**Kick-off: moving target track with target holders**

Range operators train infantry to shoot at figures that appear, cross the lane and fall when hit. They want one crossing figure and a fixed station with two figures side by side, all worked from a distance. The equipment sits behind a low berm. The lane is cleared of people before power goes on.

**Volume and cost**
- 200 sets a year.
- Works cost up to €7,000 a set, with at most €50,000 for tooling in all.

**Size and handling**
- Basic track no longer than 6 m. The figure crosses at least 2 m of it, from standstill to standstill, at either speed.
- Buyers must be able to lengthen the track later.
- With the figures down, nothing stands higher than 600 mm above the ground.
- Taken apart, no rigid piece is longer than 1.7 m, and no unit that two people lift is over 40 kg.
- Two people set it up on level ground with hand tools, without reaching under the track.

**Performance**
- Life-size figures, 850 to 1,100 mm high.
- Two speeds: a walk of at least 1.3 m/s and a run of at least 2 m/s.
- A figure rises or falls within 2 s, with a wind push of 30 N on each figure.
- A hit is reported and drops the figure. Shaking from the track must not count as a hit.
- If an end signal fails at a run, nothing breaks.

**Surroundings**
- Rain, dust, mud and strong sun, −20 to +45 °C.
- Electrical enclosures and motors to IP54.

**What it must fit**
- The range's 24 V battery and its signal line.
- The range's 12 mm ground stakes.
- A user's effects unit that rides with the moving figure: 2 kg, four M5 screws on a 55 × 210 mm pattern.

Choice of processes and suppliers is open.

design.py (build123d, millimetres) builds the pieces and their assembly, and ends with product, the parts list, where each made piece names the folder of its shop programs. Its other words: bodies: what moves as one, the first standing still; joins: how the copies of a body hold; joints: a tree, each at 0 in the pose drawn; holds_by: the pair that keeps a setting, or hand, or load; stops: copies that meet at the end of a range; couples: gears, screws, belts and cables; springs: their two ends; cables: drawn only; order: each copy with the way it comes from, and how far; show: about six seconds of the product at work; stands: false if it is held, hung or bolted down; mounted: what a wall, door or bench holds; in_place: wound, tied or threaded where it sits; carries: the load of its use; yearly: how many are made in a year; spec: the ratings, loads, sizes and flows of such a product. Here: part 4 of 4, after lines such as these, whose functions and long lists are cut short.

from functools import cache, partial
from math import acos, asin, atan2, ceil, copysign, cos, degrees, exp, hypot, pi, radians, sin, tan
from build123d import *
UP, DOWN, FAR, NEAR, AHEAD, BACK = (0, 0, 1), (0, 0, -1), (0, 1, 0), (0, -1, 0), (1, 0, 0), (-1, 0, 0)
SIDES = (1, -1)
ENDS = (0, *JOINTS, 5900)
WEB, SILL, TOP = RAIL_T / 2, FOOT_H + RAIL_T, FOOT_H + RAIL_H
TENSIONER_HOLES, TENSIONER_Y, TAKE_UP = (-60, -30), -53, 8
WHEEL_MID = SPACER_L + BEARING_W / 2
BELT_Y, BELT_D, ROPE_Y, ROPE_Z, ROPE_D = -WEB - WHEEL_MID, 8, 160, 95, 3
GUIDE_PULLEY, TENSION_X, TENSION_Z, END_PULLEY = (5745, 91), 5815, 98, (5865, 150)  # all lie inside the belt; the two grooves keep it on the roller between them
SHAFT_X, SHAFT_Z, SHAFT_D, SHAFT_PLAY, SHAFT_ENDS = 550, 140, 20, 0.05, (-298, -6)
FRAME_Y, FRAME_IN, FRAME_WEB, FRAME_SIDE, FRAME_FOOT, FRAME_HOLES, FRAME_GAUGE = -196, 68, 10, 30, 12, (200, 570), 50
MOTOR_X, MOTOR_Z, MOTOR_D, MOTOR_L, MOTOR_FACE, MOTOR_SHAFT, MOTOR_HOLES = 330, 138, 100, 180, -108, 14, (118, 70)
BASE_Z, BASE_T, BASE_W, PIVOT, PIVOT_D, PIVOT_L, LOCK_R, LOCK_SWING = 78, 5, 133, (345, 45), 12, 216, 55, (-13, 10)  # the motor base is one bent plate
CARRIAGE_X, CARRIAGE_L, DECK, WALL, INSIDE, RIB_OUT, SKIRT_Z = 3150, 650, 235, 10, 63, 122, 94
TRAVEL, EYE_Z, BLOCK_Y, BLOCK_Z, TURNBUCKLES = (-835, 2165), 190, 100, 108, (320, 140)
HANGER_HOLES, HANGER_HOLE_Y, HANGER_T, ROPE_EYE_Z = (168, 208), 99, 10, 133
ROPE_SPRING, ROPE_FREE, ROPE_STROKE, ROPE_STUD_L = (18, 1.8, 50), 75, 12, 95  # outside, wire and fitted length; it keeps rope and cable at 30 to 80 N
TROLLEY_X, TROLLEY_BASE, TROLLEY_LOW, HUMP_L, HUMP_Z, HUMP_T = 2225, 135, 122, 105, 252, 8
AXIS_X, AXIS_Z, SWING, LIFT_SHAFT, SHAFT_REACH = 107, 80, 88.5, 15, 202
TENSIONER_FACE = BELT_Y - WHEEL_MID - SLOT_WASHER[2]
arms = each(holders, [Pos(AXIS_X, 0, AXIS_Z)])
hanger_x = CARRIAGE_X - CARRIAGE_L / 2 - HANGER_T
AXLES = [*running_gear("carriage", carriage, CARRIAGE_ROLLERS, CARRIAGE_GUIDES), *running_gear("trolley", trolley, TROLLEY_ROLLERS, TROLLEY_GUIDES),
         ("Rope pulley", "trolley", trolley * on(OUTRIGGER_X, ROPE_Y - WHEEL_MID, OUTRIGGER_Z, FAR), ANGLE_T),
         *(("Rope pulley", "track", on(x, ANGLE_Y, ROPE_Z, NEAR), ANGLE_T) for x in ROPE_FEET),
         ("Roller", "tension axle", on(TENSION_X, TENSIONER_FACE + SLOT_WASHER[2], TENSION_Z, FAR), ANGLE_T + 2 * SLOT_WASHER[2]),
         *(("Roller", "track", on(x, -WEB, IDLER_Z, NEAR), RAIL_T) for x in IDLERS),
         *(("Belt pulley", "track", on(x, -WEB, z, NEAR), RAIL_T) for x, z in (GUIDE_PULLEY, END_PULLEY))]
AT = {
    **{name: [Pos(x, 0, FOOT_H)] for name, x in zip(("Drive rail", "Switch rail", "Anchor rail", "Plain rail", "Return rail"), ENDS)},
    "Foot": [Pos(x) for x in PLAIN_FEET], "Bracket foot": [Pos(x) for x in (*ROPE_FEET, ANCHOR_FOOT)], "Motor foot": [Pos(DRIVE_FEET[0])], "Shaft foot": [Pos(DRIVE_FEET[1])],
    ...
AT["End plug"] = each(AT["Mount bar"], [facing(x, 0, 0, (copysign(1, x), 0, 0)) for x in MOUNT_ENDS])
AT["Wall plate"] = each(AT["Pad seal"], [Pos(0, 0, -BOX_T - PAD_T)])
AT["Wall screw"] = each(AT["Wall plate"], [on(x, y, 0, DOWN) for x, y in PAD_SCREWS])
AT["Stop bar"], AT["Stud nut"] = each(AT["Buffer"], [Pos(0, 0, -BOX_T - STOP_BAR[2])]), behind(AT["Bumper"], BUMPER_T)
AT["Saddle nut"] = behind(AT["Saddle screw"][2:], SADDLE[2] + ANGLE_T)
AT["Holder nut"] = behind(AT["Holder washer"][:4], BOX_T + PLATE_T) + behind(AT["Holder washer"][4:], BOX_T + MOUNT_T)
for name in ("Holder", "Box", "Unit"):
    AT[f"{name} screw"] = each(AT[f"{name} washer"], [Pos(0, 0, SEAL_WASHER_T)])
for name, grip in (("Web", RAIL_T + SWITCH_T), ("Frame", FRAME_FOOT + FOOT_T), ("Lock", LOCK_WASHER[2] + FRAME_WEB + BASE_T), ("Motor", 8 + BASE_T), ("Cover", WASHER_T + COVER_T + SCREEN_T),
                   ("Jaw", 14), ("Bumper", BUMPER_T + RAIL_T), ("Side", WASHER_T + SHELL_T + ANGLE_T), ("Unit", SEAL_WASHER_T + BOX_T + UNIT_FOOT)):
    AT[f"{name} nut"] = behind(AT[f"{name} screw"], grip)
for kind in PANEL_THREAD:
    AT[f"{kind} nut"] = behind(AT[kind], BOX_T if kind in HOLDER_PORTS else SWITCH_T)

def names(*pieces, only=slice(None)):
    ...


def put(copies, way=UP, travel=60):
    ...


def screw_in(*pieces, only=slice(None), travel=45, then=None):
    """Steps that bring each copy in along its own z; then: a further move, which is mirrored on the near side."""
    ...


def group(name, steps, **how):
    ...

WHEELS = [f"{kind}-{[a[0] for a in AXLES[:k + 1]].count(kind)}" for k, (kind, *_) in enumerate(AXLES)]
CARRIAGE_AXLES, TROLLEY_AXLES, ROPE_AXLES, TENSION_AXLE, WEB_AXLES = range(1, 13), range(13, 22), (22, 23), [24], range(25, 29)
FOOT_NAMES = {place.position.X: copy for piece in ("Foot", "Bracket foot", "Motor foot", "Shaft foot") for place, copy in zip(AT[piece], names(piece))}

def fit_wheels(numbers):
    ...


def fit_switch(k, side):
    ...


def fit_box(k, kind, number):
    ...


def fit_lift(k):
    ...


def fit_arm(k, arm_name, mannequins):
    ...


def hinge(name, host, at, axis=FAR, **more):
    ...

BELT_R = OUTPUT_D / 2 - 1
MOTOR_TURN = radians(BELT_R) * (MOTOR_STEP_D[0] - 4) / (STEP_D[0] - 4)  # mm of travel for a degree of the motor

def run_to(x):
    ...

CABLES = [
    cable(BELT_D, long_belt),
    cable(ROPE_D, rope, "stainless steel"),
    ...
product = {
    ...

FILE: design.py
    "joints": [
        hinge("motor base", "track", (PIVOT[0], FRAME_Y, PIVOT[1]), range=LOCK_SWING, holds_by=["Lock washer-1", "Drive frame-1"]),
        {"name": "tension axle", "type": "slide", "on": "track", "moves": "tension axle", "at": [TENSION_X, TENSIONER_FACE, TENSION_Z], "axis": UP, "range": [-TAKE_UP, TAKE_UP],
         "holds_by": ["Slot washer-2", "Tensioner-1"]},
        hinge("motor", "motor base", (MOTOR_X, MOTOR_FACE, MOTOR_Z)), hinge("countershaft", "track", (SHAFT_X, FRAME_Y, SHAFT_Z)),
        {"name": "carriage", "type": "slide", "on": "track", "moves": "carriage", "at": [CARRIAGE_X, 0, TOP], "axis": AHEAD, "range": TRAVEL},
        {"name": "trolley", "type": "slide", "on": "track", "moves": "trolley", "at": [TROLLEY_X, 0, TOP], "axis": AHEAD, "range": [v / 2 for v in TRAVEL]},
        {"name": "rope stud", "type": "slide", "on": "carriage", "moves": "rope stud", "at": [hanger_x, ROPE_Y, ROPE_EYE_Z], "axis": AHEAD, "range": [-ROPE_STROKE, ROPE_STROKE],
         "holds_by": "load"},  # the rope's pull balances the spring
        hinge("cable wheel", "trolley", AT["Cable wheel"][0].position),
        *(hinge(name, host, arms[k].position, range=[0, SWING], holds_by=[f"Gearmotor-{k + 1}", f"Gearmotor shaft-{k + 1}"])
          for k, (name, host) in enumerate((("single arm", "carriage"), ("double arm", "track")))),
        *(hinge(f"wheel {k + 1}", host, (place * Pos(0, 0, WHEEL_MID)).position, place.z_axis.direction) for k, (_, host, place, _) in enumerate(AXLES)),
    ],

    "stops": [
        *({"joint": "motor base", "at": at, "between": ["Lock screw-1", "Drive frame-1"]} for at in LOCK_SWING),
        *({"joint": "tension axle", "at": s * TAKE_UP, "between": [f"Axle screw-{TENSION_AXLE[0]}", "Tensioner-1"]} for s in SIDES),
        *({"joint": "rope stud", "at": s * ROPE_STROKE, "between": [copy, "Hanger-1"]} for s, copy in zip(SIDES, ("Rope nut-1", "Rope stud-1"))),
        *({"joint": "carriage", "at": at, "between": ["Carriage body-1", bumper]} for at, bumper in zip(TRAVEL, names("Bumper"))),
        *({"joint": name, "at": at, "between": [f"{name.capitalize()}-1", f"Buffer-{2 * k + n}"]} for k, name in enumerate(("single arm", "double arm")) for n, at in ((1, 0), (2, SWING))),
    ],
    "couples": [
        {"follows": "countershaft", "drive": "motor", "between": ["Stepped pulley-1", "Motor pulley-1"], "belt": "Drive belt-1"},
        {"follows": "carriage", "drive": "countershaft", "ratio": radians(BELT_R), "cable": True},
        {"follows": "trolley", "drive": "carriage", "ratio": 0.5, "cable": True},
        *({"follows": f"wheel {k + 1}", "drive": host, "between": [WHEELS[k], rail_under], "friction": True} for k, rail_under in
          ((0, "Plain rail-1"), (1, "Plain rail-1"), (2, "Anchor rail-1"), (3, "Anchor rail-1"), (12, "Switch rail-1"), (13, "Switch rail-1"), (14, "Switch rail-1")) for host in [AXLES[k][1]]),
    ],
    "springs": [{"copy": "Rope spring-1", "from": ["carriage", tuple(AT["Rope spring"][0].position)], "to": ["rope stud", tuple(AT["Rope washer"][0].position)]}],
    "cables": CABLES,
    "order": [
        {"put": list(FOOT_NAMES.values())}, *screw_in("Foot nut", "Frame nut", travel=10), put(names("Splice plate")),
        *(put(names(f"{piece} rail"), UP, 150) for piece in ("Drive", "Switch", "Anchor", "Plain", "Return")),
        put(names("Belt guard", "Cable clip"), NEAR), *screw_in("Foot screw", "Splice screw", travel=32, then=(0, 60, 0)),
        *screw_in("Supply clip", "Clip screw", "Joint bar", "Tapped bar", "Joint screw", travel=22),
        *fit_switch(0, "Left"), *fit_switch(1, "Right"), put(names("Cover bracket"), FAR), *screw_in("Web screw", "Web nut"),
        *group("trolley", [{"put": ["Trolley chassis-1"]}, put(["Trolley bracket-1"], FAR), *screw_in("Trolley screw"), *fit_wheels(TROLLEY_AXLES),
                           *group("wheel and bush", [{"put": ["Cable wheel-1"]}, *screw_in("Wheel bush")], **{"from": FAR, "travel": 65}),
                           *screw_in("Wheel sleeve", "Wheel screw", travel=65)], **{"from": AHEAD, "travel": ENDS[-1] - TROLLEY_X + 250}),
        *group("carriage", [{"put": ["Carriage body-1"]}, *fit_wheels(CARRIAGE_AXLES), *screw_in("Eyebolt", "Eye nut", travel=28)], **{"from": AHEAD, "travel": ENDS[-1] - CARRIAGE_X + 400}),
        *fit_wheels(WEB_AXLES), *group("tensioner", [{"put": ["Tensioner-1"]}, *fit_wheels(TENSION_AXLE)], **{"from": NEAR, "travel": 80}),
        put(names("Rope angle", "Anchor clamp")), put(["Rope eye-1"]), put(names("Drive bumper bracket", "Bumper bracket"), FAR), *screw_in("Bracket screw", only=slice(4)),
        *screw_in("Bracket screw", only=slice(4, None), travel=25, then=(0, 60, 0)), *screw_in("Bumper screw", travel=32, then=(0, 90, 0)), *screw_in("Bracket nut", "Bumper nut", travel=22),
        *fit_wheels(ROPE_AXLES), *screw_in("Bumper", "Stud nut", "Switch bar", "Bar screw", "Long turnbuckle", "Short turnbuckle", "Jaw screw", "Jaw nut"),
        put(["Hanger-1"], BACK), *screw_in("Hanger screw"), put(["Clamp plate-1"], BACK), *screw_in("Angle screw", "Hanger clamp", "Saddle screw", travel=65), *screw_in("Saddle nut", travel=20),
        {"put": ["Rope stud-1"], "path": [[100, 0, 0], [0, 200, 0]]}, *(put([copy], BACK, 80) for copy in ("Rope nut-1", "Rope spring-1", "Rope washer-1", "Rope nut-2")),
        *group("stand", [{"put": ["Shelf-1"]}, put(names("Stand post", "Stand strut"), DOWN)], **{"from": UP, "travel": 60}), *screw_in("Stand screw", "Plate spacer", "Holder plate", "Plate screw"),
        *group("drive", [
            {"put": ["Drive frame-1"]}, *(put([f"Flange bearing-{n}", f"Bearing collar-{n}"], way, 30) for n, way in ((1, FAR), (2, NEAR))), *screw_in("Bearing screw"),
            put(["Countershaft-1"], FAR, 300), *({"put": [screw], "path": [[0, 0, 8], [0, 30 * s, 0]]} for screw, s in zip(names("Collar screw"), SIDES)),
            put(["Key-1"]), put(["Stepped pulley-1"], FAR, 100), put(["Output pulley-1"], FAR),
            *group("motor", [{"put": ["Motor base-1"]}, put(names("Motor", "Motor shaft")), *screw_in("Motor screw", "Motor nut", "Motor pulley", travel=60)], **{"from": UP, "travel": 150}),
            *screw_in("Pulley set screw"), put(["Pivot shaft-1"], NEAR, 230), *screw_in("Spring pin", "Lock washer", "Lock screw"), *screw_in("Lock nut", travel=18, then=(0, 0, -60)),
            {"put": ["Drive belt-1"], "in_place": "wound"},  # laid in its grooves with the motor swung in, then tensioned
        ], path=[[0, 0, 20], [0, -400, 0]]),
        *screw_in("Frame screw", travel=35, then=(40, 0, 0), only=slice(2, 4)), *screw_in("Frame screw", only=slice(2)),
        *screw_in("Box spacer"),
        *group("control box", [*fit_box(2, "Control", 1), *screw_in("Contactor", "Resistor", "Unit washer", "Unit screw", "Unit nut", travel=140)], **{"from": UP, "travel": 150}),
        *screw_in("Box washer", "Box screw", travel=35),
        put(["Control lid-1"]),
        *screw_in("Drive cover", "Cover washer", "Cover screw", "Cover nut"), put(["Cover catch-1"], NEAR), *screw_in("Catch screw"),
        *group("single holder", fit_box(0, "Holder", 1) + fit_lift(0), **{"from": UP, "travel": 60}), *screw_in("Holder washer", "Holder screw", only=slice(4)),
        *screw_in("Holder nut", only=slice(4), travel=15, then=(0, 100, 0)), *fit_arm(0, "Single arm-1", [1]),
        *group("double holder", [*fit_box(1, "Holder", 2), *fit_lift(1), put(names("Mount bar"), DOWN), *screw_in("Holder washer", "Holder screw", "Holder nut", only=slice(4, 8)),
                                 *screw_in("End plug"), *fit_arm(1, "Double arm-1", [2, 3])], **{"from": UP, "travel": 60}),
    ],
    "stands": False, "mounted": names("Foot", "Bracket foot", "Mount bar"),  # staked or bolted to the ground
    "carries": [{"on": ["Holder housing-1"], "newtons": 250}],  # a hand leaning on the holder
    "spec": {
        "volts": 24, "watts": 500, "ip": 54, "size": [ENDS[-1], None, None],  # the IP number holds for boxes and motors only, and the belts run in the open
        "work": [{"drive": "motor", "by": "motor", "out": "carriage", "travel": round(360 * MOTOR_TURN), "newtons": 90, "rated": 1990}],  # in one turn, against wind and rolling
        "loads": [*({"on": mannequin, "newtons": 30, "way": AHEAD} for mannequin in names("Mannequin")),  # wind
                  *({"joint": name, "newton_metres": 50} for name in ("single arm", "double arm"))],  # the gearmotor's rated torque
    },
    "show": [
        *({"move": move, "seconds": seconds} for move, seconds in (
            (run_to(900), 0.9), ({"single arm": SWING, "double arm": SWING}, 1.5), (run_to(-750), 1.4), ({"single arm": 0, "double arm": 0}, 1.5), (run_to(0), 0.8))),
    ],
}
